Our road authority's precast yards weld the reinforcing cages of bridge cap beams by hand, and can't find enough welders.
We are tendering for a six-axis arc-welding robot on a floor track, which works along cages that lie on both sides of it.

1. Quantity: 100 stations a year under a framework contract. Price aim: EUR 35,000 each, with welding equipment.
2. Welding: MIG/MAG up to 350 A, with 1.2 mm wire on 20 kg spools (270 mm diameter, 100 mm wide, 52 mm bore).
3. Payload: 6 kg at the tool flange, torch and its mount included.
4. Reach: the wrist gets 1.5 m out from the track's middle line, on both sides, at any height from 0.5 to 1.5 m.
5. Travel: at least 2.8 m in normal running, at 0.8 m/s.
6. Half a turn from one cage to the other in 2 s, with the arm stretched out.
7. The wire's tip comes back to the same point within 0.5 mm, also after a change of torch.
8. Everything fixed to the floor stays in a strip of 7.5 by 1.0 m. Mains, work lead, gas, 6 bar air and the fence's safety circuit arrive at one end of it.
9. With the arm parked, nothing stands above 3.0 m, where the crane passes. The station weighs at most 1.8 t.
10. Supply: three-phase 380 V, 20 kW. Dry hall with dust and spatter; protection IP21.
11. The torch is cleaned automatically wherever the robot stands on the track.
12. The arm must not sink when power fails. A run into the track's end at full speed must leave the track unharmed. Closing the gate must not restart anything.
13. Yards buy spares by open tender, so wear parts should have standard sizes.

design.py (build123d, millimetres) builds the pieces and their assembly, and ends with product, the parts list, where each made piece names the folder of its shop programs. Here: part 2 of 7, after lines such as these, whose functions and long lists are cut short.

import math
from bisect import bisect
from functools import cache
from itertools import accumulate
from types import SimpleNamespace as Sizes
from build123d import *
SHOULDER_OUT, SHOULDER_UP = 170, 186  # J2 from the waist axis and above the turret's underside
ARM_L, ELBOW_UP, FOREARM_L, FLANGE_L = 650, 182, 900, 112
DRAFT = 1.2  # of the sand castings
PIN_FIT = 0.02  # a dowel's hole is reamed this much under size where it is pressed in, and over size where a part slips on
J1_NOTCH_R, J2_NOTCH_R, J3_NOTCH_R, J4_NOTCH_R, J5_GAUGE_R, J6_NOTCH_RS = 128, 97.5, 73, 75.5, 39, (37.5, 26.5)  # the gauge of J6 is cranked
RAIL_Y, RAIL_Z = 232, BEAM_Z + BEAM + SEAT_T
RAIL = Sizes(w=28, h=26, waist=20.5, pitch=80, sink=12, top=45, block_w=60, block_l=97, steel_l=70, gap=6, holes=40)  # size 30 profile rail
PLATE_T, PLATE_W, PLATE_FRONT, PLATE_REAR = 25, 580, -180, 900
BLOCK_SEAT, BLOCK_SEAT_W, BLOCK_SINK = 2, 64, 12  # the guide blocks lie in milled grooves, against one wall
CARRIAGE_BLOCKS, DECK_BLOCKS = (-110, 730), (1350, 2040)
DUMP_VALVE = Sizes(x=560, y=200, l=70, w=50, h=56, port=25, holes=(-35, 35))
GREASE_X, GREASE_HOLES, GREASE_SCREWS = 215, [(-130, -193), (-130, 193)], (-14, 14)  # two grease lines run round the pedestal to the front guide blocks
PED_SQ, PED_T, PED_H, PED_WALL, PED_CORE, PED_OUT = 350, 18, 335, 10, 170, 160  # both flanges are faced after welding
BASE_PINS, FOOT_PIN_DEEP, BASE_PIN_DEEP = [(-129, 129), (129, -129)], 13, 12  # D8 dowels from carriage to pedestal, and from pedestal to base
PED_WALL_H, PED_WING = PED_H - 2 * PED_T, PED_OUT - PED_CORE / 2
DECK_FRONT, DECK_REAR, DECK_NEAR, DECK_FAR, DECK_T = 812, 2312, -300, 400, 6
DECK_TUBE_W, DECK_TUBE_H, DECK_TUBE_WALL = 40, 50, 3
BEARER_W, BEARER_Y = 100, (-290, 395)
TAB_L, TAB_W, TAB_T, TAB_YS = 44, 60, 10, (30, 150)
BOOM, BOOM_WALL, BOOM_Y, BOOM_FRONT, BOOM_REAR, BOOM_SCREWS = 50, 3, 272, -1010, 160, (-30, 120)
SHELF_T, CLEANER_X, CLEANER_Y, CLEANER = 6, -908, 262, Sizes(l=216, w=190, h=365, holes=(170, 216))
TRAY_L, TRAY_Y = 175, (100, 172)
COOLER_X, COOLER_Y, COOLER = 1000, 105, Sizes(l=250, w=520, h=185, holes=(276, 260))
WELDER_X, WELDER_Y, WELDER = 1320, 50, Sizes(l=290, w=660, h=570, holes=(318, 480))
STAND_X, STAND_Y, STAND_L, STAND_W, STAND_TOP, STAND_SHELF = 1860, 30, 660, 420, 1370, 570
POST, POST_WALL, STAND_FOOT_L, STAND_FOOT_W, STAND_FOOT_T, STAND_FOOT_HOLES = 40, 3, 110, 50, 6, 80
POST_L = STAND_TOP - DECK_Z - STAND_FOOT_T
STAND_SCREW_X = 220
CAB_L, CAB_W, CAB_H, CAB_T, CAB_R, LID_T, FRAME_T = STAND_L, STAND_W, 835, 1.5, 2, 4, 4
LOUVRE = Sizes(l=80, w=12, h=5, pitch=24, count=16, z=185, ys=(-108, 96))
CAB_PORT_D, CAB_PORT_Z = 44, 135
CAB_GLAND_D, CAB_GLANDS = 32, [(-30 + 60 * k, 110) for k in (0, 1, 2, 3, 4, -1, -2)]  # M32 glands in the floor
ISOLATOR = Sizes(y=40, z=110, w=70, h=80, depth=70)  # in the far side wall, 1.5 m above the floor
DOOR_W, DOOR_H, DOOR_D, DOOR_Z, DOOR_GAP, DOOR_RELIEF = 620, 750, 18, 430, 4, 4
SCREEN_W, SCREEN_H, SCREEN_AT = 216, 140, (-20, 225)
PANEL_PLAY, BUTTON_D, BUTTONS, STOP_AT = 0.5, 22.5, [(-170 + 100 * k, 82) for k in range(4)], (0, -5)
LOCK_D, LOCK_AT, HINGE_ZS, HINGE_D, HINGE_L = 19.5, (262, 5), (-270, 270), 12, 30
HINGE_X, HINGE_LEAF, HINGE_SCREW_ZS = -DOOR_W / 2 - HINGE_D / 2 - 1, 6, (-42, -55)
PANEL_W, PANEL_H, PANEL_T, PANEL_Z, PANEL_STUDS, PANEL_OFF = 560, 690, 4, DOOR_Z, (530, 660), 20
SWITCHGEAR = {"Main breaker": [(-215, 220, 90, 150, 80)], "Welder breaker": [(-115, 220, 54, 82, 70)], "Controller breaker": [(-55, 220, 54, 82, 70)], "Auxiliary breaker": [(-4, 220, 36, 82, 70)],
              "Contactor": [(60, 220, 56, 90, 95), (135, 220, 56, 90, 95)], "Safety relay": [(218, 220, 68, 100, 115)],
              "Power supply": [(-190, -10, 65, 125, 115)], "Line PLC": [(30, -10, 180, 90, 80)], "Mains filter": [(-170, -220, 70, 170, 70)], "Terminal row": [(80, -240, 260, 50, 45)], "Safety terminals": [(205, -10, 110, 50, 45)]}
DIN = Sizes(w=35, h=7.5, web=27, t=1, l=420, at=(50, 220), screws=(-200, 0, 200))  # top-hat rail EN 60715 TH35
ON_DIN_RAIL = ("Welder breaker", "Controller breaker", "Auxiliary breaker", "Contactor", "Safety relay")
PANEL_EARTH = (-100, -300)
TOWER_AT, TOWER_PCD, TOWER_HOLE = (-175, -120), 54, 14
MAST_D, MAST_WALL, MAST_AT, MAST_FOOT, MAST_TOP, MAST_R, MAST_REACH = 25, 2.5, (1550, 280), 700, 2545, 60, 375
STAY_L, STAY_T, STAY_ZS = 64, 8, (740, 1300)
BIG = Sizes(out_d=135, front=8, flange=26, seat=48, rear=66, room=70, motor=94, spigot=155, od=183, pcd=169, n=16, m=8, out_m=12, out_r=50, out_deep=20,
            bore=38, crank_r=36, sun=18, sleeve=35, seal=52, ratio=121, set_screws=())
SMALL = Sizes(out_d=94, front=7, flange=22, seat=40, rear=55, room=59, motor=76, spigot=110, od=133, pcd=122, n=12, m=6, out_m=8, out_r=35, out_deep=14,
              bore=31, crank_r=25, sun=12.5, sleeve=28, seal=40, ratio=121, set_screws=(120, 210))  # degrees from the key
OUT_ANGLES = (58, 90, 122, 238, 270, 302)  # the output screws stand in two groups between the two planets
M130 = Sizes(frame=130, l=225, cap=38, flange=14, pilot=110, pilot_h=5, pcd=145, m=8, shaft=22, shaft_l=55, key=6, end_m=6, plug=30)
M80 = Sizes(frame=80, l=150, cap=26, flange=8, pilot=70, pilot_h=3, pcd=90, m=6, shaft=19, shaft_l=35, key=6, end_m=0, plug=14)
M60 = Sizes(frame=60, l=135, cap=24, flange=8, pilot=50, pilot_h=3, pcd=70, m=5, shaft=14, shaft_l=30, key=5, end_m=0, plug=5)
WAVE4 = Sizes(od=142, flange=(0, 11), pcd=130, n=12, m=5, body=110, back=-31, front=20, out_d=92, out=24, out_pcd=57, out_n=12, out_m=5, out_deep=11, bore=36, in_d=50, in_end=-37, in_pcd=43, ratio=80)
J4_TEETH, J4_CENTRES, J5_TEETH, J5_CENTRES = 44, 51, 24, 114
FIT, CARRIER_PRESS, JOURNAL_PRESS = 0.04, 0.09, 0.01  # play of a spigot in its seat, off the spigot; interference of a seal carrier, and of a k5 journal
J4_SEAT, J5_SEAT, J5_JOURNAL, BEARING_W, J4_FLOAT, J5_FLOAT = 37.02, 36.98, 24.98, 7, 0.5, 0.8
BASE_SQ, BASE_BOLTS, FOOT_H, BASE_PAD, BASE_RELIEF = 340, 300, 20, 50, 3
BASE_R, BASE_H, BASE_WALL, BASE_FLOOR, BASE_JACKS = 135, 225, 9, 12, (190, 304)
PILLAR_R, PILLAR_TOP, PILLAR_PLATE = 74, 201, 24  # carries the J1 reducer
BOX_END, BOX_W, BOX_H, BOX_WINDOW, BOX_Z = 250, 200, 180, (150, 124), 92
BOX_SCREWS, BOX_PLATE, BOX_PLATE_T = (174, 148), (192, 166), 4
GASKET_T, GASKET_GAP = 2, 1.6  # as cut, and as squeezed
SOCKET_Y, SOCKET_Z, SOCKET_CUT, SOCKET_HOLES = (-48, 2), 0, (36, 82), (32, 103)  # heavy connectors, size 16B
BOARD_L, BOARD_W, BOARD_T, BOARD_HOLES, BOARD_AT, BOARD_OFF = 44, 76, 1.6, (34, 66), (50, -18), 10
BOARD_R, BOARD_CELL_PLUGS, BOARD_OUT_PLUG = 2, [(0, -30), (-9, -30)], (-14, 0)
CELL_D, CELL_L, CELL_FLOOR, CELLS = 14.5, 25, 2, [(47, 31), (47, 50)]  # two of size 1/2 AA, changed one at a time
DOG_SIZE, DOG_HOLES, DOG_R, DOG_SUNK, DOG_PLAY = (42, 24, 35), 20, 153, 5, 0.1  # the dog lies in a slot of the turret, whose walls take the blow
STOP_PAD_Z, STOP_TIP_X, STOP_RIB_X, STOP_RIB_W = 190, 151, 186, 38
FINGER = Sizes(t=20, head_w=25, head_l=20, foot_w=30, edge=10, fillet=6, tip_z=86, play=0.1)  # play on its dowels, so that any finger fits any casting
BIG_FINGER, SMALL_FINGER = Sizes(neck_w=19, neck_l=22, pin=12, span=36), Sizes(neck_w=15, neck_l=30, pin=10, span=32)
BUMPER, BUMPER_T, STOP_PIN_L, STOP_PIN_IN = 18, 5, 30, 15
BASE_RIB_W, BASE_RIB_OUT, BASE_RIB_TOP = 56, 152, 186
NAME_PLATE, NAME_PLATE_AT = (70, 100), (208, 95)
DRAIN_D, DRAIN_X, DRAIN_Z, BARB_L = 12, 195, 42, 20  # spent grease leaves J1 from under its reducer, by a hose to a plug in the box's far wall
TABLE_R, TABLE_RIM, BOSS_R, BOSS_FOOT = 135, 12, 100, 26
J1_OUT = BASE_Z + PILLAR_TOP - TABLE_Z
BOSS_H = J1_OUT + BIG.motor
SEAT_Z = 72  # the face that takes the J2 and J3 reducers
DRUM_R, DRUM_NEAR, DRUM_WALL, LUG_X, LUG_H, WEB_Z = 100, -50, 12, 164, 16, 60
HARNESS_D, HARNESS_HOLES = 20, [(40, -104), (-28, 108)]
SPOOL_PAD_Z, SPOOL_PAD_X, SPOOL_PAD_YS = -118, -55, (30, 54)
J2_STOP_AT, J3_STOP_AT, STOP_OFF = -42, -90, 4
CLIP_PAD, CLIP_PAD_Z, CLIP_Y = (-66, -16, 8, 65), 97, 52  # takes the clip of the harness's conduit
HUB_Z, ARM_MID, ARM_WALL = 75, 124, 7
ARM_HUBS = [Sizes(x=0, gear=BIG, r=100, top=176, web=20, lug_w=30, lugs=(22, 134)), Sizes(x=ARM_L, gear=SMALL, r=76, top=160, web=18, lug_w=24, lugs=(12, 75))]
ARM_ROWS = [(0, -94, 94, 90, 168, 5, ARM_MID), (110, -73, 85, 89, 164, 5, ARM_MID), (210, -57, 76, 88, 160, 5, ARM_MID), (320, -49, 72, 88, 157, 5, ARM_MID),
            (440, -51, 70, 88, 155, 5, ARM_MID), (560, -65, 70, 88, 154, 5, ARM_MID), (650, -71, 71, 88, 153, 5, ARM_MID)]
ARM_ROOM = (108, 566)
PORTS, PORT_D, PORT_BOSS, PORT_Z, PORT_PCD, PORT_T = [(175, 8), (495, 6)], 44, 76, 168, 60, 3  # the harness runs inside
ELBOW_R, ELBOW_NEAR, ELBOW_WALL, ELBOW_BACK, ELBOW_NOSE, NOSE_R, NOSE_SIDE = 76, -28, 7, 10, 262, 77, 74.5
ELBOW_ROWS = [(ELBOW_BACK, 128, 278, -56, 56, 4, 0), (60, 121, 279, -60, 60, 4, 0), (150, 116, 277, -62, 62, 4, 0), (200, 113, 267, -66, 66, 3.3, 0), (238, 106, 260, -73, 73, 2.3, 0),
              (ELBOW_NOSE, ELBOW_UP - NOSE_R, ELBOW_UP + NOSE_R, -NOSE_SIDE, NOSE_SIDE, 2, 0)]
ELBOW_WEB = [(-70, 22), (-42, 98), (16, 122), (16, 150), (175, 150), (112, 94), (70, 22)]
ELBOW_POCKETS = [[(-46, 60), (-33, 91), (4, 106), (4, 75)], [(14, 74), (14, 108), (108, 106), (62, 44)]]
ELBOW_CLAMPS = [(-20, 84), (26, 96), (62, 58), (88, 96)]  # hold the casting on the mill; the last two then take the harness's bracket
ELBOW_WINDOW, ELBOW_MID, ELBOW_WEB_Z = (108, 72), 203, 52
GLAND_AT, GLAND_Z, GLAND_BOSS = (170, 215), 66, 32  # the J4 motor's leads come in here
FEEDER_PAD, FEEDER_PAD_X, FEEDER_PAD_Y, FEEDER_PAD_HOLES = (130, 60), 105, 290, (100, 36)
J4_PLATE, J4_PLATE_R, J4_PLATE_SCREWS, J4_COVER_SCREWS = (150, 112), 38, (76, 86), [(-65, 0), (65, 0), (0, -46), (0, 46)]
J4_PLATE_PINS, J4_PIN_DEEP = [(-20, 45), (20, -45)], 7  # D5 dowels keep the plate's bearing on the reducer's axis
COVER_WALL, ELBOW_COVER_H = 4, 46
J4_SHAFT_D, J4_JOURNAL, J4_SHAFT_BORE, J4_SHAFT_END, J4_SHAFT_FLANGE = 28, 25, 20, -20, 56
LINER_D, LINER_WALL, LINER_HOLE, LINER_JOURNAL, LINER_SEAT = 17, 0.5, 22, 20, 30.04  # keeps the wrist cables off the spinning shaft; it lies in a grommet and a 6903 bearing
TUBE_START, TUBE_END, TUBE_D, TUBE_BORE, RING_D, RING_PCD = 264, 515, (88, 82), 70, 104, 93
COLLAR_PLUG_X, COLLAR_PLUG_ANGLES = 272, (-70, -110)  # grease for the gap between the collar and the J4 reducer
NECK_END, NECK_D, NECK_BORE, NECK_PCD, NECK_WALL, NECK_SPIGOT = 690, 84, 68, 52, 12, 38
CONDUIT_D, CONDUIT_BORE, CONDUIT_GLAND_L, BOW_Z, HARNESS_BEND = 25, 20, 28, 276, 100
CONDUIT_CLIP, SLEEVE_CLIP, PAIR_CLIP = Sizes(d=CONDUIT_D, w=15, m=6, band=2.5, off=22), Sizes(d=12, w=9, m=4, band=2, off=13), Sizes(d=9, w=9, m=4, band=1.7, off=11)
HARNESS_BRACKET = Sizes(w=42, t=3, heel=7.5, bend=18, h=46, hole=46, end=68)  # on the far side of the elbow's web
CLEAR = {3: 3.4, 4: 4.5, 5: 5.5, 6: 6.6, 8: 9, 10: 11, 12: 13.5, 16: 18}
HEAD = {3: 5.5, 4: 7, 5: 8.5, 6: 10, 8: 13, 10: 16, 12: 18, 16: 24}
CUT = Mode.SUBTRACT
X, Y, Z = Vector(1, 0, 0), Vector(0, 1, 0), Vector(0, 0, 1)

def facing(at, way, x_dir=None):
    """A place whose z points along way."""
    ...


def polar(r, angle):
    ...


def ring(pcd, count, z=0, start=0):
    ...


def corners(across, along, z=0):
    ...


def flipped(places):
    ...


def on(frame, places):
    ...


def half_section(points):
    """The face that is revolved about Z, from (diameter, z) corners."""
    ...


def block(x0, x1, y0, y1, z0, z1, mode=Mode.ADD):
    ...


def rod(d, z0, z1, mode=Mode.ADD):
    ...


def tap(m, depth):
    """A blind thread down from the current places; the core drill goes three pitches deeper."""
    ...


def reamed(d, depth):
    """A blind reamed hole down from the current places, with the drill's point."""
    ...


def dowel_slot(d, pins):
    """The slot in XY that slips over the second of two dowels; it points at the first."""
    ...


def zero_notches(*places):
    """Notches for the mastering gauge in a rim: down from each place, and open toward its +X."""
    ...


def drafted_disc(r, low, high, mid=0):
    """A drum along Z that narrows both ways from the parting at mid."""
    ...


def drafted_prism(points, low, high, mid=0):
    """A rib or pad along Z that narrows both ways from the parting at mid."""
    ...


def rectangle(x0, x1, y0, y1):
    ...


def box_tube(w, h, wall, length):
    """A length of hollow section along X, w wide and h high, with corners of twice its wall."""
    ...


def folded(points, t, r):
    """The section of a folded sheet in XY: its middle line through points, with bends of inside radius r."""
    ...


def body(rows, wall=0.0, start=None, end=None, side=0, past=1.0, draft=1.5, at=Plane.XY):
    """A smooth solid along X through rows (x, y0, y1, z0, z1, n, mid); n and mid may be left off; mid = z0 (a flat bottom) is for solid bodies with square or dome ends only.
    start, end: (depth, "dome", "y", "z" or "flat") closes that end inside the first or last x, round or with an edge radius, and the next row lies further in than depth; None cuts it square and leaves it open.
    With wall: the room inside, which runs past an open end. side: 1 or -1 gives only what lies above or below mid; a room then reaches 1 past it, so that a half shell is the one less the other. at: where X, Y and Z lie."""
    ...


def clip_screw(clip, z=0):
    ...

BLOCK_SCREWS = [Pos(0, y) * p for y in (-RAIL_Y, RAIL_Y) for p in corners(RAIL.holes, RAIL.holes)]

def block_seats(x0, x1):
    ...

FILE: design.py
def make_dump_valve():
    """The air flows along X."""
    v = DUMP_VALVE
    with BuildPart() as valve:
        block(-v.l / 2, v.l / 2, -v.w / 2, v.w / 2, 0, v.h)
        block(-10, 10, v.holes[0] - 8, v.holes[1] + 8, 0, 4)
        block(0, 30, -15, 15, v.h, v.h + 44)  # solenoid
        with Locations((-18, 0, v.h)):
            rod(22, 0, 18)  # lock-out knob
        with Locations(facing((-18, 0, v.h + 11), Y)):
            rod(7, -12, 12, CUT)  # for a padlock
        with Locations(facing((0, -v.w / 2, v.h - 14), -Y)):
            rod(16, 0, 4)  # silencer
        with Locations(*[facing((s * v.l / 2, 0, v.port), s * X) for s in (-1, 1)]):
            rod(15, 0, 14)  # push-in fittings
        with Locations(*[(0, y) for y in v.holes]):
            Hole(CLEAR[6] / 2)
    return valve.part


def make_grease_block():
    with BuildPart() as manifold:
        block(-10, 10, -35, 35, 0, 20)
        with Locations((0, -27), (0, 27)):
            rod(6.5, 20, 32)  # nipples
        with Locations(*[(0, y) for y in GREASE_SCREWS]):
            Hole(CLEAR[6] / 2)
    return manifold.part


def pedestal_flange(hole, pin_hole, pins):
    with BuildPart() as flange:
        with BuildSketch():
            RectangleRounded(PED_SQ, PED_SQ, 10)
            Circle(50, mode=CUT)
            with Locations(*corners(BASE_BOLTS, BASE_BOLTS)):
                Circle(hole / 2, mode=CUT)
        extrude(amount=PED_T)
        with Locations(*pins):
            Hole(pin_hole / 2)
    return flange.part


def make_pedestal_foot():
    with BuildPart() as foot:
        add(pedestal_flange(CLEAR[12], 8 + PIN_FIT, BASE_PINS[:1]))
        extrude(dowel_slot(8, BASE_PINS), amount=FOOT_PIN_DEEP, mode=CUT)
    return foot.part


def make_pedestal_top():
    return pedestal_flange(16, 8 - PIN_FIT, BASE_PINS)  # M16


def flat(length, width, t):
    with BuildPart() as plate:
        with BuildSketch():
            Rectangle(length, width)
        extrude(amount=t)
    return plate.part


def make_pedestal_front():
    return flat(PED_CORE, PED_WALL_H, PED_WALL)


def make_pedestal_side():
    return flat(2 * (PED_OUT - PED_WALL), PED_WALL_H, PED_WALL)


def make_pedestal_gusset():
    return flat(PED_WING, PED_WALL_H, PED_WALL)


def make_pedestal_rib():
    return flat(PED_CORE - 2 * PED_WALL, PED_WING, 2 * PED_WALL)


def make_deck_side():
    return box_tube(DECK_TUBE_W, DECK_TUBE_H, DECK_TUBE_WALL, DECK_REAR - DECK_FRONT)


def make_deck_tie():
    return box_tube(DECK_TUBE_W, DECK_TUBE_H, DECK_TUBE_WALL, DECK_FAR - DECK_NEAR - 2 * DECK_TUBE_W)


def make_deck_bearer():
    with BuildPart() as bearer:
        block(-BEARER_W / 2, BEARER_W / 2, *BEARER_Y, 0, PLATE_T)
        block_seats(-BEARER_W / 2, BEARER_W / 2)
        with Locations(*on(Pos(0, 0, PLATE_T), BLOCK_SCREWS)):
            CounterBoreHole(CLEAR[8] / 2, 7.5, BLOCK_SINK)
    return bearer.part


def make_deck_tab():
    with BuildPart() as tab:
        block(-18, TAB_L - 18, -TAB_W / 2, TAB_W / 2, 0, TAB_T)
        Hole(CLEAR[12] / 2)
    return tab.part


STAND_POSTS = on(Pos(STAND_X, STAND_Y), corners(STAND_L - POST, STAND_W - POST))
STAND_SCREWS = [p * Pos(0, y) for p in STAND_POSTS for y in (-STAND_FOOT_HOLES / 2, STAND_FOOT_HOLES / 2)]
COOLER_SCREWS = on(Pos(COOLER_X, COOLER_Y), corners(*COOLER.holes))
WELDER_SCREWS = on(Pos(WELDER_X, WELDER_Y), corners(*WELDER.holes))


def make_deck_plate():
    with BuildPart() as plate:
        with BuildSketch():
            with Locations(((DECK_FRONT + DECK_REAR) / 2, (DECK_NEAR + DECK_FAR) / 2)):
                RectangleRounded(DECK_REAR - DECK_FRONT, DECK_FAR - DECK_NEAR, 14)
            with Locations(*[(x, y) for x in DECK_BLOCKS for y in (-RAIL_Y, RAIL_Y)]):
                RectangleRounded(RAIL.holes + 18, RAIL.holes + 18, 9, mode=CUT)  # reaches the guide blocks' screws
            with Locations(*STAND_SCREWS, *COOLER_SCREWS, *WELDER_SCREWS):
                Circle(3, mode=CUT)  # M6
        extrude(amount=DECK_T)
    return plate.part


def make_outrigger():
    middle = (BOOM_FRONT + BOOM_REAR) / 2
    with BuildPart() as boom:
        add(box_tube(BOOM, BOOM, BOOM_WALL, BOOM_REAR - BOOM_FRONT))
        with Locations(*[(x - middle, 0, BOOM / 2) for x in BOOM_SCREWS]):
            Hole(CLEAR[10] / 2)
            Hole(9, BOOM_WALL + 1)  # the screw's head passes the upper wall
    return boom.part


def make_cable_tie():
    """Round the outrigger and the two leads on its far side."""
    with BuildPart() as tie:
        with BuildSketch(Plane.YZ):
            with Locations((5, 0)):
                RectangleRounded(BOOM + 12.6, BOOM + 2.6, 2 * BOOM_WALL + 1.3)
                RectangleRounded(BOOM + 10, BOOM, 2 * BOOM_WALL, mode=CUT)
        extrude(amount=2.4, both=True)
        block(-4, 4, 10, 18, BOOM / 2, BOOM / 2 + 5.6)  # head
    return tie.part


def make_cleaner_shelf():
    with BuildPart() as shelf:
        with BuildSketch():
            RectangleRounded(CLEANER.l + 10, CLEANER.w + 56, 8)
            with Locations((CLEANER.l / 2 - 30, TRAY_Y[0] - CLEANER_Y)):
                RectangleRounded(TRAY_L + 30, TRAY_Y[1] - TRAY_Y[0], 6, align=Align.MIN)  # catches the wire ends
            with Locations(*corners(*CLEANER.holes)):
                Circle(3, mode=CUT)  # M6
        extrude(amount=SHELF_T)
    return shelf.part


# ---- Stand, mast and line cabinet
def make_stand_post():
    return box_tube(POST, POST, POST_WALL, POST_L)


def make_stand_rail():
    with BuildPart() as rail:
        add(box_tube(POST, POST, POST_WALL, STAND_L - 2 * POST))
        with Locations((-STAND_SCREW_X, 0, POST / 2), (STAND_SCREW_X, 0, POST / 2)):
            Hole(CLEAR[8] / 2)
        with Locations(*[facing((x, 0, -POST / 2), -Z) for x in (-STAND_SCREW_X, STAND_SCREW_X)]):
            Hole(9, POST_WALL + 1)  # the screw's head passes the lower wall
    return rail.part


def make_stand_tie():
    with BuildPart() as tie:
        add(box_tube(POST, POST, POST_WALL, STAND_W - 2 * POST))
        with Locations(*[facing((x, POST / 2, 0), Y) for x in (-130, 130)]):
            Hole(6, POST_WALL + 1)  # vents
    return tie.part


def make_stand_foot():
    with BuildPart() as foot:
        with BuildSketch():
            RectangleRounded(STAND_FOOT_W, STAND_FOOT_L, 6)
            with Locations((0, -STAND_FOOT_HOLES / 2), (0, 0), (0, STAND_FOOT_HOLES / 2)):
                Circle(CLEAR[6] / 2, mode=CUT)  # the middle one vents the post
        extrude(amount=STAND_FOOT_T)
    return foot.part


def make_mast():
    height = MAST_TOP - MAST_FOOT
    with BuildPart() as mast:
        with BuildLine(Plane.XZ) as path:
            FilletPolyline((0, 0), (0, height), (-MAST_REACH, height), radius=MAST_R)
        with BuildSketch():
            Circle(MAST_D / 2)
            Circle(MAST_D / 2 - MAST_WALL, mode=CUT)
        sweep(path=path.line)
        with Locations((22 - MAST_REACH, 0, height)):
            Cylinder(CLEAR[6] / 2, 2 * MAST_D, mode=CUT)  # for the balancer's eye bolt
    return mast.part


def make_mast_stay():
    back = STAND_Y + STAND_W / 2 - MAST_AT[1]
    with BuildPart() as stay:
        with BuildSketch():
            with Locations((0, back)):
                Rectangle(POST + 4, STAY_L, align=(Align.CENTER, Align.MIN))
            Circle(MAST_D / 2 + 0.2, mode=CUT)
        extrude(amount=STAY_T)
    return stay.part


@cache
def louvre_hood(z):
    l, w, h = LOUVRE.l / 2, LOUVRE.w / 2, LOUVRE.h
    with BuildPart() as hood:
        with BuildSketch(Plane.YZ):
            Polygon((-w, z), (w, z), (-w, z + h), align=None)
        extrude(amount=l, both=True)
        with BuildSketch(Plane.XZ):
            Polygon((-l, z), (l, z), (l - h, z + h), (h - l, z + h), align=None)
        extrude(amount=w, both=True, mode=Mode.INTERSECT)
    return hood.part


def make_cabinet_shell():
    side, back = (CAB_L - CAB_T) / 2, (CAB_W - CAB_T) / 2
    with BuildPart() as shell:
        extrude(folded([(-side, FRAME_T - CAB_W / 2), (-side, back), (side, back), (side, FRAME_T - CAB_W / 2)], CAB_T, CAB_R), amount=CAB_H - 2 * LID_T, dir=Z)
        with Locations(*[facing((s * CAB_L / 2, y, LOUVRE.z + k * LOUVRE.pitch), s * X, s * Y) for s in (-1, 1) for y in LOUVRE.ys for k in range(LOUVRE.count)]):
            add(louvre_hood(0))
            add(louvre_hood(-CAB_T), mode=CUT)
        with Locations(facing((-CAB_L / 2, 0, CAB_PORT_Z), -X)):
            Hole(CAB_PORT_D / 2, 10)
        with Locations(facing((CAB_L / 2, ISOLATOR.y, ISOLATOR.z), X)):
            Hole(BUTTON_D / 2, 10)
        with Locations(*on(facing((0, CAB_W / 2, PANEL_Z - LID_T), Y), corners(*PANEL_STUDS))):
            Hole(CLEAR[6] / 2, 10)
    return shell.part


def make_cabinet_floor():
    with BuildPart() as floor:
        with BuildSketch():
            RectangleRounded(CAB_L, CAB_W, CAB_R)
            with Locations(*corners(2 * STAND_SCREW_X, STAND_W - POST)):
                Circle(CLEAR[8] / 2, mode=CUT)
            with Locations(*CAB_GLANDS):
                Circle((CAB_GLAND_D + PANEL_PLAY) / 2, mode=CUT)
        extrude(amount=LID_T)
    return floor.part


def make_cabinet_roof():
    with BuildPart() as roof:
        with BuildSketch():
            RectangleRounded(CAB_L, CAB_W, CAB_R)
            with Locations(TOWER_AT):
                Circle(TOWER_HOLE / 2, mode=CUT)
                with Locations(*ring(TOWER_PCD, 3)):
                    Circle(2, mode=CUT)  # M4
        extrude(amount=LID_T)
    return roof.part


def make_cabinet_frame():
    with BuildPart() as frame:
        with BuildSketch():
            Rectangle(CAB_L, CAB_H - 2 * LID_T, align=(Align.CENTER, Align.MIN))
            with Locations((0, DOOR_Z - LID_T)):
                RectangleRounded(DOOR_W - 50, DOOR_H - 50, 10, mode=CUT)
                with Locations(*[(HINGE_X - 1, z + dz) for z in HINGE_ZS for dz in HINGE_SCREW_ZS]):
                    Circle(2, mode=CUT)  # M4
        extrude(amount=FRAME_T)
    return frame.part


def make_door():
    """Its face lies on z = 0, the four rims point to -Z."""
    t = CAB_T
    with BuildPart() as door:
        for plane, across, along in ((Plane.XZ, DOOR_W, DOOR_H), (Plane.YZ, DOOR_H, DOOR_W)):
            side = (across - t) / 2
            extrude(plane * folded([(-side, -DOOR_D), (-side, -t / 2), (side, -t / 2), (side, -DOOR_D)], t, CAB_R), amount=along / 2 - DOOR_RELIEF, both=True)
        with Locations(*BUTTONS, STOP_AT):
            Hole(BUTTON_D / 2)
        with Locations(LOCK_AT):
            Hole(LOCK_D / 2)
        with Locations(SCREEN_AT):
            Box(SCREEN_W, SCREEN_H, 10, mode=CUT)
    return door.part


GEAR_SCREWS = [Pos(x, y + s * (h / 2 + 7)) for name, units in SWITCHGEAR.items() if name not in ON_DIN_RAIL for x, y, _, h, _ in units for s in (-1, 1)]
DIN_SCREWS = [Pos(*DIN.at) * Pos(x, 0) for x in DIN.screws]


def make_mounting_panel():
    with BuildPart() as panel:
        with BuildSketch():
            RectangleRounded(PANEL_W, PANEL_H, 5)
            with Locations(*corners(*PANEL_STUDS)):
                Circle(CLEAR[6] / 2, mode=CUT)
            with Locations(*GEAR_SCREWS, *DIN_SCREWS):
                Circle(2, mode=CUT)  # M4
            with Locations(PANEL_EARTH):
                Circle(3, mode=CUT)  # M6
        extrude(amount=PANEL_T)
    return panel.part


# ---- Seats of the cycloidal reducers, in the reducer's own frame
def output_places(gear, z=0):
    return [Pos(*polar(gear.out_r, a), z) for a in OUT_ANGLES]


def case_places(gear, z):
    return ring(gear.pcd, gear.n, z, 180 / gear.n)


def motor_places(motor, z):
    return ring(motor.pcd, 4, z, 45)


def reducer_seat(gear, motor):
    """Bores and threads that join a reducer's case to its motor, at the current place."""
    points = [(0, gear.seat - 1), (gear.spigot + 4, gear.seat - 1), (gear.spigot, gear.seat + 1), (gear.spigot, gear.room), (motor.pilot + 1, gear.room), (motor.pilot, gear.room + 0.5), (motor.pilot, gear.motor + 1), (0, gear.motor + 1)]
    add(Solid.revolve(half_section(points), 360, Axis.Z), mode=CUT)
    with Locations(*flipped(case_places(gear, gear.seat))):
        tap(gear.m, 2 * gear.m + 2)
    with Locations(*motor_places(motor, gear.motor)):
        tap(motor.m, 2 * motor.m - 2)
    with Locations(*grease_places(gear)):
        Hole(3, gear.motor - gear.room + 1)  # M6 grease inlet and outlet


def grease_places(gear):
    return [Pos(x, 0, gear.motor) for x in (5.5 - gear.spigot / 2, gear.spigot / 2 - 5.5)]


# ---- Base
BOX_FACE = facing((BOX_END, 0, BOX_Z), X)
DOG_SCREWS = [Pos(x, 0) for x in (-DOG_HOLES / 2, DOG_HOLES / 2)]
WAIST_STOP_SEAT = facing((STOP_TIP_X, 0, STOP_PAD_Z), Z, Y)
DRAIN_TOP = facing((0, 0, PILLAR_TOP - PILLAR_PLATE - 2.5), -Z)
DRAIN_OUT = facing((DRAIN_X, BOX_W / 2 + 3, DRAIN_Z), Y)
BASE_TOP_R = BASE_R - (BASE_H - FOOT_H) * math.tan(math.radians(DRAFT))
BASE_NOTCH = facing((0, J1_NOTCH_R, BASE_H), Z, Y)


def finger_length(finger):
    return FINGER.head_l + finger.neck_l + finger.span + 2 * FINGER.edge


def finger_screw(finger):
    """A stop's tip lies at the origin, and its foot toward -Y."""
    return Pos(0, FINGER.edge + finger.span / 2 - finger_length(finger))


def finger_pins(finger):
    return [finger_screw(finger) * Pos(0, s * finger.span / 2) for s in (1, -1)]


@cache
def base_outside():
    with BuildPart() as base:
        with BuildSketch(Plane.XY.offset(BASE_RELIEF)):
            RectangleRounded(BASE_SQ, BASE_SQ, 20)
            with PolarLocations(BASE_SQ / 2 + 290, 3, 90, 270):
                Circle(300, mode=CUT)  # the flange is drawn in between the feet
        extrude(amount=FOOT_H + 2 - BASE_RELIEF, taper=DRAFT)
        revolve(half_section([(0, FOOT_H), (2 * BASE_R + 12, FOOT_H), (2 * BASE_R + 12, FOOT_H + 2), (2 * BASE_R + 3, FOOT_H + 4), (2 * BASE_R, FOOT_H + 9), (2 * BASE_TOP_R, BASE_H), (0, BASE_H)]), Axis.Z)
        with BuildSketch(Plane.XY.offset(BASE_RELIEF)):
            with Locations((BOX_END / 2 + 20, 0)):
                Rectangle(BOX_END + 40, BOX_W + 6)
        box = extrude(amount=BOX_H - BASE_RELIEF, taper=DRAFT, mode=Mode.PRIVATE)
        add(box.fillet(8, box.edges().filter_by(Axis.X).group_by(Axis.Z)[-1]))
        block(BOX_END, BOX_END + 50, -BOX_W, BOX_W, 0, BASE_H, CUT)
        block(STOP_RIB_X, BOX_END - 1, -STOP_RIB_W / 2, STOP_RIB_W / 2, BOX_H - 2, STOP_PAD_Z + 2)
        with BuildSketch(Plane.XY.offset(FOOT_H)):
            with Locations((-BASE_RIB_OUT, 0)):
                RectangleRounded(BASE_RIB_OUT - PILLAR_R, BASE_RIB_W, 7, align=(Align.MIN, Align.CENTER))
        extrude(amount=BASE_RIB_TOP - FOOT_H, taper=DRAFT)  # the rib down the front
        with Locations(*corners(BASE_BOLTS - 14, BASE_BOLTS - 14)):
            with Locations((0, 0, BASE_RELIEF / 2)):
                Box(BASE_PAD - 8, BASE_PAD - 8, BASE_RELIEF)
    return base.part


@cache
def base_rooms():
    """The cable room round the pillar with the connector box, and the hollow in the pillar."""
    inner, floor = 2 * (BASE_R - BASE_WALL), BASE_RELIEF + BASE_FLOOR
    with BuildPart() as room:
        revolve(half_section([(2 * PILLAR_R + 8, floor), (inner - 8, floor), (inner, floor + 4), (2 * (BASE_TOP_R - BASE_WALL), BASE_H + 4), (0, BASE_H + 4), (0, PILLAR_TOP + 4),
                              (2 * PILLAR_R, PILLAR_TOP + 4), (2 * PILLAR_R, floor + 4)]), Axis.Z)
        with BuildSketch(BOX_FACE * Pos(0, 0, -18)):
            RectangleRounded(BOX_W - 2 * BASE_WALL - 2, BOX_H - BASE_WALL - floor - 4, 8)
        extrude(amount=PILLAR_R + 28 - BOX_END)
        with BuildSketch(BOX_FACE):
            RectangleRounded(*BOX_WINDOW, 12)
        extrude(amount=-24)
    with BuildPart() as hollow:
        rod(2 * (PILLAR_R - BASE_WALL), -1, PILLAR_TOP - PILLAR_PLATE - 2)
        fillet(hollow.edges().sort_by(Axis.Z)[-1], 4)
    return room.part, hollow.part


def make_base():
    with BuildPart() as base:
        add(base_outside())
        add(base_rooms(), mode=CUT)
        revolve(half_section([(0, PILLAR_TOP), (BIG.out_d, PILLAR_TOP), (BIG.out_d, PILLAR_TOP + 3), (BIG.out_d + 4, PILLAR_TOP + 5), (0, PILLAR_TOP + 5)]), Axis.Z, mode=CUT)
        with Locations(*output_places(BIG, PILLAR_TOP)):
            Hole(CLEAR[BIG.out_m] / 2, PILLAR_PLATE + 2)
            rod(20, -PILLAR_PLATE - 3, -PILLAR_PLATE, CUT)
        with Locations(*corners(BASE_BOLTS, BASE_BOLTS, FOOT_H)):
            rod(30, 0, 5, CUT)
            Hole(CLEAR[16] / 2, FOOT_H + 1)
        with Locations(*corners(*BASE_JACKS, FOOT_H + 2)):
            Hole(5, FOOT_H)  # M10, for jacking screws
        with Locations(*on(BOX_FACE, corners(*BOX_SCREWS))):
            tap(6, 9)
        block(STOP_RIB_X, BOX_END, -STOP_RIB_W, STOP_RIB_W, STOP_PAD_Z, STOP_PAD_Z + 3, CUT)
        with Locations(WAIST_STOP_SEAT * finger_screw(BIG_FINGER)):
            Hole(5, 26)  # M10
        with Locations(*on(WAIST_STOP_SEAT, finger_pins(BIG_FINGER))):
            reamed(BIG_FINGER.pin - PIN_FIT, STOP_PIN_IN + 1)
        with Locations(DRAIN_TOP, DRAIN_OUT):
            rod(16, -PILLAR_PLATE - 4, 0, CUT)  # M16 x 1.5
        with Locations(facing((PILLAR_R, 0, DRAIN_Z), X)):
            rod(DRAIN_D + 2, -BASE_WALL - 2, 1, CUT)
        with Locations(*flipped([Pos(*BASE_PINS[0])])):
            reamed(8 + PIN_FIT, BASE_PIN_DEEP)
        extrude(dowel_slot(8, BASE_PINS), amount=BASE_PIN_DEEP, mode=CUT)
        zero_notches(BASE_NOTCH)
    return base.part


SOCKET_SCREWS = [Pos(y, SOCKET_Z) * p for y in SOCKET_Y for p in corners(*SOCKET_HOLES)]
CELL_SCREWS = [Pos(x + dx, y) for x, y in CELLS for dx in (-18, 18)]


def make_connector_plate():
    with BuildPart() as plate:
        with BuildSketch():
            RectangleRounded(*BOX_PLATE, 8)
            with Locations(*corners(*BOX_SCREWS)):
                Circle(CLEAR[6] / 2, mode=CUT)
            with Locations(*[(y, SOCKET_Z) for y in SOCKET_Y]):
                RectangleRounded(*SOCKET_CUT, 1, mode=CUT)
            with Locations(*SOCKET_SCREWS):
                Circle(2, mode=CUT)  # M4
            with Locations(*on(Pos(*BOARD_AT), corners(*BOARD_HOLES)), *CELL_SCREWS):
                Circle(1.5, mode=CUT)  # M3
        extrude(amount=BOX_PLATE_T)
    return plate.part


def make_box_gasket():
    with BuildPart() as gasket:
        with BuildSketch():
            RectangleRounded(*BOX_PLATE, 8)
            RectangleRounded(BOX_WINDOW[0] + 4, BOX_WINDOW[1] + 4, 12, mode=CUT)
            with Locations(*corners(*BOX_SCREWS)):
                Circle(CLEAR[6] / 2, mode=CUT)
        extrude(amount=GASKET_T)
    return gasket.part


def make_battery_board():
    with BuildPart() as board:
        with BuildSketch():
            RectangleRounded(BOARD_L, BOARD_W, BOARD_R)
            with Locations(*corners(*BOARD_HOLES)):
                Circle(1.6, mode=CUT)
        extrude(amount=BOARD_T)
    return board.part


def make_name_plate():
    with BuildPart() as plate:
        with BuildSketch():
            RectangleRounded(*NAME_PLATE, 3)
        extrude(amount=0.8)
    return plate.part


def make_waist_dog():
    length, width, height = DOG_SIZE
    with BuildPart() as dog:
        block(-length / 2, length / 2, -width / 2, width / 2, 0, height)
        with Locations(*on(Pos(0, 0, height), DOG_SCREWS)):
            CounterBoreHole(CLEAR[10] / 2, 8.5, 10)
    return dog.part


def stop_finger(finger):
    f, root = FINGER, -FINGER.head_l - finger.neck_l
    side = [(f.head_w / 2, 0), (f.head_w / 2, -f.head_l), (finger.neck_w / 2, -f.head_l - 3), (finger.neck_w / 2, root + 4), (f.foot_w / 2, root - 2), (f.foot_w / 2, -finger_length(finger))]
    with BuildPart() as stop:
        with BuildSketch() as outline:
            Polygon(*side[::-1], *[(-x, y) for x, y in side], align=None)
            fillet(outline.vertices().filter_by(lambda v: abs(v.X) < finger.neck_w / 2 + 0.1), f.fillet)
        extrude(amount=f.t)
        with Locations(finger_screw(finger) * Pos(0, 0, f.t)):
            CounterBoreHole(CLEAR[10] / 2, 8.5, 10)
        with Locations(*finger_pins(finger)):
            Hole((finger.pin + f.play) / 2)
    return stop.part


def make_arm_stop():
    return stop_finger(BIG_FINGER)


def make_elbow_stop():
    return stop_finger(SMALL_FINGER)


def make_stop_bumper():
    return flat(BUMPER, BUMPER, BUMPER_T)


def stop_seat(r, angle):
    """Where an arm stop sits on a drum: z outward, y along the joint's axis."""
    return Rot(0, 0, angle) * facing((r + STOP_OFF, 0, FINGER.tip_z), X)


def stop_rib(r, angle):
    return Rot(0, 0, angle) * drafted_prism(rectangle(r - 10, r + STOP_OFF + 3.5, -17, 17), -22, SEAT_Z)


def machine_stop_seat(r, angle, finger, blind):
    """The holes go through the wall of the motor's recess, but for as many as are blind, from the neck on."""
    with Locations(stop_seat(r, angle)):
        block(-22, 22, -finger_length(finger) - 1, 0, 0, 10, CUT)
        with Locations(finger_screw(finger)):
            Hole(5, 20)  # M10
        for k, pin in enumerate(finger_pins(finger)):
            with Locations(pin):
                if k < blind:
                    reamed(finger.pin - PIN_FIT, STOP_PIN_IN + 1)
                else:
                    Hole((finger.pin - PIN_FIT) / 2, 20)


# ---- Turret
J1_GEAR = facing((0, J1_OUT, 0), Y)
SHOULDER = Pos(SHOULDER_OUT, SHOULDER_UP)
J2_GEAR = SHOULDER * facing((0, 0, SEAT_Z + BIG.seat), -Z)
J2_MOTOR_Z = SEAT_Z + BIG.seat - BIG.motor
DOG = facing((DOG_R, DOG_SUNK, 0), -Y, Z)
TURRET_CLIP = facing((HARNESS_HOLES[1][0], CLIP_Y, CLIP_PAD_Z), Z, -Y)
TURRET_NOTCHES = facing((0, 0, J1_NOTCH_R), -Y, Z), SHOULDER * Pos(J2_NOTCH_R, 0, SEAT_Z)


@cache
def turret_table():
    with BuildPart() as table:
        with BuildSketch(Plane.XY) as section:
            Polygon((0, 0), (TABLE_R, 0), (TABLE_R, TABLE_RIM), (BOSS_R, BOSS_FOOT), (BOSS_R, BOSS_H - 9), (BOSS_R - 14, BOSS_H), (0, BOSS_H), align=None)
            fillet(section.vertices().filter_by(lambda v: v.X > BOSS_R - 1 and v.Y > 1), 5)
        revolve(axis=Axis.Y)
    return table.part

@cache
def turret_shoulder():
    chin = polar(DRUM_R - 4, -50)
    web = [(70, 2), (LUG_X, 2), (LUG_X, LUG_H), (LUG_X + 14, 48), (SHOULDER_OUT + chin[0], SHOULDER_UP + chin[1]), (SHOULDER_OUT, SHOULDER_UP), (SHOULDER_OUT - DRUM_R + 4, SHOULDER_UP - 10), (88, 100), (88, 62), (70, 58)]
    with BuildPart() as shoulder:
        with Locations(SHOULDER):
            add(drafted_disc(DRUM_R, DRUM_NEAR, SEAT_Z))
            add(stop_rib(DRUM_R, J2_STOP_AT))
        add(drafted_prism(web, DRUM_NEAR + 3, WEB_Z))
        add(drafted_prism(rectangle(100, LUG_X + 1.5, -3.5, LUG_H - 2), -WEB_Z - 6, WEB_Z + 6))  # the lug that carries the stop dog
    return shoulder.part


@cache
def turret_recess():
    """The J2 motor's recess, open to the back and down for the motor's leads."""
    r = DRUM_R - DRUM_WALL
    with BuildPart() as recess:
        with BuildSketch(Plane.XY.offset(J2_MOTOR_Z - 3)):
            with Locations((SHOULDER_OUT, SHOULDER_UP)):
                Circle(r)
            Polygon((SHOULDER_OUT - 4, SHOULDER_UP), (SHOULDER_OUT - r - 30, SHOULDER_UP + 62), (SHOULDER_OUT - r - 30, BOSS_FOOT + 6), (SHOULDER_OUT - 22, BOSS_FOOT + 6), (SHOULDER_OUT - 4, SHOULDER_UP - r), align=None)
        extrude(amount=DRUM_NEAR - J2_MOTOR_Z - 20, dir=Z)
    return recess.part


@cache
def turret_spool_pad():
    return drafted_prism(rectangle(SPOOL_PAD_X - 27, SPOOL_PAD_X + 27, 8, BOSS_H - 3), SPOOL_PAD_Z, 4)


@cache
def turret_clip_pad():
    return drafted_prism(rectangle(*CLIP_PAD), -4, CLIP_PAD_Z)


def dog_slot():
    with BuildSketch(DOG) as slot:
        RectangleRounded(DOG_SIZE[0] + DOG_PLAY, DOG_SIZE[1] + 14, 6)
    return slot.sketch


def make_turret():
    with BuildPart() as turret:
        add(turret_shoulder())
        add(turret_recess(), mode=CUT)
        add(turret_table())
        add([turret_spool_pad(), turret_clip_pad()])
        block(-200, 200, -10, 0, -200, 200, CUT)
        with Locations(J1_GEAR):
            rod(BIG.od + 3, 0, BIG.seat, CUT)
            rod(2 * BOSS_R - 28, BIG.motor, BIG.motor + 5, CUT)
            reducer_seat(BIG, M130)
        with Locations(J2_GEAR):
            rod(2 * BOSS_R - 28, BIG.motor, BIG.motor + 5, CUT)
            reducer_seat(BIG, M130)
        with Locations(SHOULDER):
            machine_stop_seat(DRUM_R, J2_STOP_AT, BIG_FINGER, 1)
        with Locations(*[facing((x, 0, z), -Y) for x, z in HARNESS_HOLES]):
            Hole(HARNESS_D / 2, BOSS_FOOT + 4)
        extrude(dog_slot(), amount=DOG_SUNK + 1, mode=CUT)
        with Locations(*on(DOG, DOG_SCREWS)):
            tap(10, 17)
        with Locations(TURRET_CLIP * clip_screw(CONDUIT_CLIP)):
            tap(CONDUIT_CLIP.m, 12)
        zero_notches(*TURRET_NOTCHES)
        with Locations(*[facing((SPOOL_PAD_X + x, y, SPOOL_PAD_Z), -Z) for x in (-13, 13) for y in SPOOL_PAD_YS]):
            tap(8, 12)
    return turret.part


def seal_carrier_section(gear, motor):
    top = gear.motor - motor.pilot_h - 2 - gear.room
    return [(gear.sleeve + 4, -3), (motor.pilot + 7, -3), (motor.pilot + 8, -2.5), (motor.pilot + 8, 0), (motor.pilot + CARRIER_PRESS, 0), (motor.pilot + CARRIER_PRESS, top - 1), (motor.pilot - 1, top),
            (gear.seal + 1, top), (gear.seal, top - 1), (gear.seal, top - 9), (gear.sleeve + 4, top - 9)]


def seal_carrier(gear, motor):
    with BuildPart() as carrier:
        revolve(half_section(seal_carrier_section(gear, motor)), Axis.Z)
    return carrier.part


def make_large_seal_carrier():
    return seal_carrier(BIG, M130)


def make_small_seal_carrier():
    return seal_carrier(SMALL, M80)


# ---- Upper arm
def hub_steps(gear):
    """Diameter and floor of each step that clears a reducer, from the hub's mouth in; the last centres its output."""
    out = SEAT_Z + gear.seat
    return [(gear.od + 4, out - gear.flange + gear.m + 2), (gear.spigot + 5, out - 4), (gear.out_d, out)]


def hub_floor(hub):
    return SEAT_Z + hub.gear.seat + hub.web


@cache
def arm_outside():
    with BuildPart() as arm:
        add(body(ARM_ROWS))
        for hub in ARM_HUBS:
            drum = drafted_disc(hub.r + 1, HUB_Z, hub.top, ARM_MID)
            with Locations((hub.x, 0)):
                add(drum.fillet(7, [drum.edges().sort_by(Axis.Z)[-1]]))
                for angle in hub.lugs:  # they meet the stop just past each end of the range
                    add(Rot(0, 0, angle) * drafted_prism(rectangle(hub.r - 8, hub.r + 17, -hub.lug_w / 2, hub.lug_w / 2), HUB_Z, ARM_MID + 3, ARM_MID))
        with Locations(*PORTS):
            add(drafted_disc(PORT_BOSS / 2, ARM_MID + 10, PORT_Z, ARM_MID + 12))
        for hub in ARM_HUBS:  # the dish round the output screws
            with Locations((hub.x, 0)):
                add(Solid.revolve(half_section([(0, hub_floor(hub) + 2), (2 * hub.r - 44, hub_floor(hub) + 2), (2 * hub.r - 30, hub_floor(hub) + 9), (2 * hub.r - 24, hub.top + 1), (0, hub.top + 1)]), 360, Axis.Z), mode=CUT)
    return arm.part


@cache
def arm_room():
    with BuildPart() as room:
        add(body(ARM_ROWS, ARM_WALL))
        block(*ARM_ROOM, -200, 200, 0, 300, Mode.INTERSECT)
        with Locations(*PORTS):
            rod(PORT_BOSS - 4, PORT_Z - 17, PORT_Z, CUT)
            rod(PORT_D, ARM_MID, PORT_Z + 25)
    return room.part


LUG_HOLES = [Pos(hub.x, 0) * Pos(*polar(hub.r + 10, hub.lugs[1])) for hub in ARM_HUBS]  # hold the casting on the mill
ARM_NOTCHES = [facing((hub.x, -r, HUB_Z), -Z, -Y) for hub, r in zip(ARM_HUBS, (J2_NOTCH_R, J3_NOTCH_R))]


def make_upper_arm():
    with BuildPart() as arm:
        add(arm_outside())
        add(arm_room(), mode=CUT)
        for hub in ARM_HUBS:
            with Locations((hub.x, 0)):
                for d, floor in hub_steps(hub.gear):
                    rod(d, HUB_Z - 1, floor, CUT)
                with Locations((0, 0, hub_steps(hub.gear)[1][1] + 0.5)):
                    Cone(hub.gear.out_d / 2 + 1, hub.gear.out_d / 2, 1, mode=CUT)  # lead-in
                rod(2 * hub.gear.out_r + HEAD[hub.gear.out_m] + 8, hub_floor(hub), hub_floor(hub) + 4, CUT)
                with Locations(*output_places(hub.gear, hub_floor(hub))):
                    Hole(CLEAR[hub.gear.out_m] / 2, hub.web + 1)
                Hole(8)  # M16 x 1.5, to drain the grease
        with Locations(*[Pos(*port) * p for port in PORTS for p in ring(PORT_PCD, 4, PORT_Z, 45)]):
            tap(4, 9)
        with Locations(*LUG_HOLES):
            Hole(CLEAR[6] / 2)
        zero_notches(*ARM_NOTCHES)
    return arm.part


def make_port_cover():
    with BuildPart() as cover:
        with BuildSketch():
            Circle(PORT_BOSS / 2 - 2)
            Circle((CONDUIT_D + PANEL_PLAY) / 2, mode=CUT)
            with Locations(*ring(PORT_PCD, 4, 0, 45)):
                Circle(CLEAR[4] / 2, mode=CUT)
        extrude(amount=PORT_T)
    return cover.part


# ---- Elbow housing
J3_GEAR = facing((0, 0, SEAT_Z + SMALL.seat), -Z)
J3_MOTOR_Z = SEAT_Z + SMALL.seat - SMALL.motor
J4_GEAR = facing((ELBOW_NOSE, ELBOW_UP, 0), X)
ELBOW_REAR = facing((ELBOW_BACK, ELBOW_MID, 0), -X)
GLAND_SEAT = Pos(*GLAND_AT, GLAND_Z)
FEEDER_SEAT = facing((FEEDER_PAD_X, FEEDER_PAD_Y, 0), Y)
ELBOW_NOTCHES = Pos(J3_NOTCH_R, 0, SEAT_Z), facing((ELBOW_NOSE, ELBOW_UP - J4_NOTCH_R, 0), X, -Y)


@cache
def elbow_outside():
    with BuildPart() as elbow:
        add(body(ELBOW_ROWS))
        add(drafted_disc(ELBOW_R, ELBOW_NEAR, SEAT_Z))
        add(drafted_prism(ELBOW_WEB, ELBOW_NEAR + 2, ELBOW_WEB_Z))
        add(stop_rib(ELBOW_R, J3_STOP_AT))
        with Locations(GLAND_AT):
            add(drafted_disc(GLAND_BOSS / 2, 50, GLAND_Z + 3, 52))
        add(drafted_prism(rectangle(FEEDER_PAD_X - FEEDER_PAD[0] / 2, FEEDER_PAD_X + FEEDER_PAD[0] / 2, FEEDER_PAD_Y - 34, FEEDER_PAD_Y + 3), -FEEDER_PAD[1] / 2, FEEDER_PAD[1] / 2))
    return elbow.part


@cache
def elbow_rooms():
    """The room of the J4 drive, and the J3 motor's recess with the two pockets of the web."""
    with BuildPart() as room:
        add(body(ELBOW_ROWS, ELBOW_WALL))
        block(ELBOW_BACK + 18, ELBOW_NOSE - 26, 0, 300, -100, 100, Mode.INTERSECT)
        with BuildSketch(ELBOW_REAR * Pos(8, 0, -24)):
            RectangleRounded(*ELBOW_WINDOW, 8)
        extrude(amount=50)
    with BuildPart() as recess:
        with BuildSketch(Plane.XY.offset(J3_MOTOR_Z - 3)) as pockets:
            for pocket in ELBOW_POCKETS:
                Polygon(*pocket[::-1], align=None)
            fillet(pockets.vertices(), 6)
            Circle(ELBOW_R - 13)
        extrude(amount=ELBOW_NEAR - J3_MOTOR_Z - 15, dir=Z)
    return room.part, recess.part


def make_elbow_housing():
    with BuildPart() as elbow:
        add(elbow_outside())
        add(elbow_rooms(), mode=CUT)
        with Locations(J3_GEAR):
            rod(2 * ELBOW_R - 34, SMALL.motor, SMALL.motor + 5, CUT)
            reducer_seat(SMALL, M80)
        machine_stop_seat(ELBOW_R, J3_STOP_AT, SMALL_FINGER, 0)
        with Locations(*ELBOW_CLAMPS):
            Hole(CLEAR[8] / 2)
        with Locations(GLAND_SEAT):
            rod(GLAND_BOSS + 4, 0, 5, CUT)
            Hole(8, 18)  # M16 x 1.5
        with Locations(J4_GEAR):
            add(Solid.revolve(half_section([(0, -32), (WAVE4.body, -32), (WAVE4.body, -0.5), (WAVE4.body + 3, 1), (0, 1)]), 360, Axis.Z), mode=CUT)
            with Locations(*ring(WAVE4.pcd, WAVE4.n)):
                tap(WAVE4.m, 13)
        with Locations(*on(ELBOW_REAR, corners(*J4_PLATE_SCREWS))):
            tap(5, 12)
        with Locations(*[ELBOW_REAR * Pos(*at) for at in J4_PLATE_PINS]):
            reamed(5 - PIN_FIT, 12)
        zero_notches(*ELBOW_NOTCHES)
        with Locations(FEEDER_SEAT):
            block(-100, 100, -50, 50, 0, 10, CUT)
            with Locations(*corners(*FEEDER_PAD_HOLES)):
                tap(6, 12)
    return elbow.part


J4_AXIS_ON_PLATE, J4_MOTOR_ON_PLATE = Pos(ELBOW_UP - ELBOW_MID, 0), Pos(ELBOW_UP + J4_CENTRES - ELBOW_MID, 0)


PLATE_CLIP = facing((ELBOW_UP - ELBOW_MID - 4, J4_PLATE[1] / 2, ELBOW_BACK / 2), Y, -Z)
BRACKET_SPAN = Vector(ELBOW_CLAMPS[3]) - Vector(ELBOW_CLAMPS[2])
BRACKET_SEAT, BRACKET_SCREWS = facing((*ELBOW_CLAMPS[3], ELBOW_WEB_Z), Z, BRACKET_SPAN), [Pos(), Pos(-BRACKET_SPAN.length, 0)]


def make_harness_bracket():
    b = HARNESS_BRACKET
    step = [(-BRACKET_SPAN.length - b.heel, b.t / 2), (b.bend, b.t / 2), (b.bend, b.h - b.t / 2), (b.end, b.h - b.t / 2)]
    with BuildPart() as bracket:
        extrude(Plane.XZ * folded(step, b.t, b.t), amount=b.w / 2, both=True)
        with Locations(*BRACKET_SCREWS):
            Hole(CLEAR[8] / 2)
        with Locations((b.hole, 0)):
            Hole((CONDUIT_D + PANEL_PLAY) / 2)
    return bracket.part


def make_j4_motor_plate():
    """Its x points up the housing's back. The motor slides in slots to tension the belt."""
    with BuildPart() as plate:
        with BuildSketch():
            RectangleRounded(*J4_PLATE, J4_PLATE_R)
            with Locations(J4_MOTOR_ON_PLATE):
                SlotCenterToCenter(3, M60.pilot + 0.4, mode=CUT)
                with Locations(*motor_places(M60, 0)):
                    SlotCenterToCenter(3, CLEAR[5], mode=CUT)
            with Locations(*corners(*J4_PLATE_SCREWS)):
                Circle(CLEAR[5] / 2, mode=CUT)
            with Locations(*J4_COVER_SCREWS):
                Circle(2, mode=CUT)  # M4
        extrude(amount=ELBOW_BACK)
        with Locations(J4_AXIS_ON_PLATE):
            rod(34, 0, ELBOW_BACK, CUT)
            add(Solid.revolve(half_section([(0, 0), (J4_SEAT + 1, 0), (J4_SEAT, 0.5), (J4_SEAT, BEARING_W + J4_FLOAT), (0, BEARING_W + J4_FLOAT)]), 360, Axis.Z), mode=CUT)
        with Locations(*flipped([Pos(*J4_PLATE_PINS[0])])):
            reamed(5 + PIN_FIT, J4_PIN_DEEP)
        extrude(dowel_slot(5, J4_PLATE_PINS), amount=J4_PIN_DEEP, mode=CUT)
        with Locations(PLATE_CLIP * clip_screw(SLEEVE_CLIP)):
            tap(4, 7.5)
    return plate.part


def j4_shaft_section():
    face, journal = ELBOW_NOSE + WAVE4.in_end, J4_JOURNAL + JOURNAL_PRESS
    return [(J4_SHAFT_BORE, J4_SHAFT_END), (J4_JOURNAL - 1, J4_SHAFT_END), (J4_JOURNAL - FIT, J4_SHAFT_END + 0.5), (J4_JOURNAL - FIT, 1), (journal, 2), (journal, ELBOW_BACK), (J4_SHAFT_D, ELBOW_BACK), (J4_SHAFT_D, face - 6), (J4_SHAFT_FLANGE, face - 6),
            (J4_SHAFT_FLANGE, face + 3), (WAVE4.in_d + 1, face + 3), (WAVE4.in_d, face + 2.5), (WAVE4.in_d, face), (J4_SHAFT_BORE, face)]


def make_j4_shaft():
    with BuildPart() as shaft:
        revolve(half_section(j4_shaft_section()), Axis.Z)
        with Locations(*ring(WAVE4.in_pcd, 6, ELBOW_NOSE + WAVE4.in_end)):
            Hole(CLEAR[3] / 2, 7)
        block(J4_JOURNAL / 2 - 0.8, J4_JOURNAL, -10, 10, J4_SHAFT_END, -1, CUT)  # flat for the pulley's set screw
    return shaft.part


def liner_journal():
    end = ELBOW_NOSE + WAVE4.out + 12
    return [(LINER_D - FIT, end), (LINER_D - FIT, end - LINER_JOURNAL)]


def make_cable_liner():
    (d, end), (_, step) = liner_journal()
    with BuildPart() as liner:
        rod(LINER_D, -ELBOW_COVER_H - 6, step)
        rod(d, step, end)
        Hole(LINER_D / 2 - LINER_WALL)
    return liner.part


def cover_shell(outline, height, crown):
    """A cast lid that is open toward -Z: drafted rim, rounded crown. Gives its outside and the room in it."""
    shapes = []
    for wall in (0, COVER_WALL):
        with BuildPart() as lid:
            with BuildSketch():
                add(outline)
                if wall:
                    offset(amount=-wall)
            extrude(amount=height - wall, taper=3)
            fillet(lid.faces().sort_by(Axis.Z)[-1].edges(), crown - wall)
        shapes.append(lid.part)
    return shapes


@cache
def elbow_cover_shapes():
    with BuildSketch() as outline:
        RectangleRounded(*J4_PLATE, J4_PLATE_R)
    outside, room = cover_shell(outline.sketch, ELBOW_COVER_H, 28)
    with BuildPart() as inside:
        add(room)
        with Locations(*[(x, y, 20) for x, y in J4_COVER_SCREWS]):
            Cone(8, 9.5, 40, mode=CUT)
    return outside, inside.part


def make_elbow_cover():
    outside, room = elbow_cover_shapes()
    with BuildPart() as cover:
        add(outside)
        add(room, mode=CUT)
        with Locations(*J4_COVER_SCREWS):
            Hole(CLEAR[4] / 2)
            rod(8, 17, ELBOW_COVER_H, CUT)
        with Locations(J4_AXIS_ON_PLATE):
            Hole(LINER_HOLE / 2)
    return cover.part


# ---- Forearm. The tube and the neck are drawn along Z, at their distance from J3
J4_OUT = ELBOW_NOSE + WAVE4.out
TUBE_NOTCH = facing((-J4_NOTCH_R, 0, TUBE_START), -Z, -X)
COLLAR_PLUGS = [Rot(0, 0, angle) * facing((NOSE_R + 1, 0, COLLAR_PLUG_X), X) for angle in COLLAR_PLUG_ANGLES]
NECK_PIN, FORK_PIN = facing((RING_PCD / 2, 0, TUBE_END), -Z), facing((NECK_PCD / 2, 0, NECK_END), -Z)  # D4 dowels clock the neck and the fork


def tube_outside():
    return [(2 * NOSE_R, TUBE_START), (2 * NOSE_R, J4_OUT), (RING_D + 8, J4_OUT + 12), (TUBE_D[0] + 5, J4_OUT + 28), (TUBE_D[0], J4_OUT + 50), (TUBE_D[1], TUBE_END - 22), (TUBE_D[1] + 1, TUBE_END - 16), (TUBE_D[1] + 1, TUBE_END - 12),
            (RING_D, TUBE_END - 12), (RING_D, TUBE_END)]


def tube_inside():
    return [(TUBE_BORE, TUBE_END - 8), (TUBE_BORE, J4_OUT + 11), (TUBE_BORE - 2, J4_OUT + 10), (LINER_SEAT, J4_OUT + 10)]


def tube_mouths():
    """The turned steps at the reducer's end and at the neck's end."""
    return ([(WAVE4.od + 3, TUBE_START), (WAVE4.od + 3, J4_OUT - 6), (WAVE4.body + 3, J4_OUT - 6), (WAVE4.body + 3, J4_OUT - 3), (WAVE4.out_d + 1, J4_OUT - 3), (WAVE4.out_d, J4_OUT - 2.5), (WAVE4.out_d, J4_OUT),
             (LINER_SEAT + 1, J4_OUT), (LINER_SEAT, J4_OUT + 0.5)],
            [(TUBE_BORE + 7, TUBE_END), (TUBE_BORE + 6, TUBE_END - 0.5), (TUBE_BORE + 6, TUBE_END - 6), (TUBE_BORE, TUBE_END - 6)])


def make_forearm_tube():
    rear, front = tube_mouths()
    with BuildPart() as tube:
        revolve(half_section(tube_outside() + front + tube_inside() + rear[::-1]), Axis.Z)
        with Locations(*ring(WAVE4.out_pcd, WAVE4.out_n, J4_OUT + 10)):
            Hole(CLEAR[WAVE4.out_m] / 2, 11)
        with Locations(*ring(RING_PCD, 8, TUBE_END, 22.5)):
            Hole(CLEAR[5] / 2, 13)
        with Locations(*flipped([NECK_PIN])):
            Hole((4 + PIN_FIT) / 2, 13)
        with Locations(*COLLAR_PLUGS):
            Hole(3, 8)  # M6
        zero_notches(TUBE_NOTCH)
    return tube.part
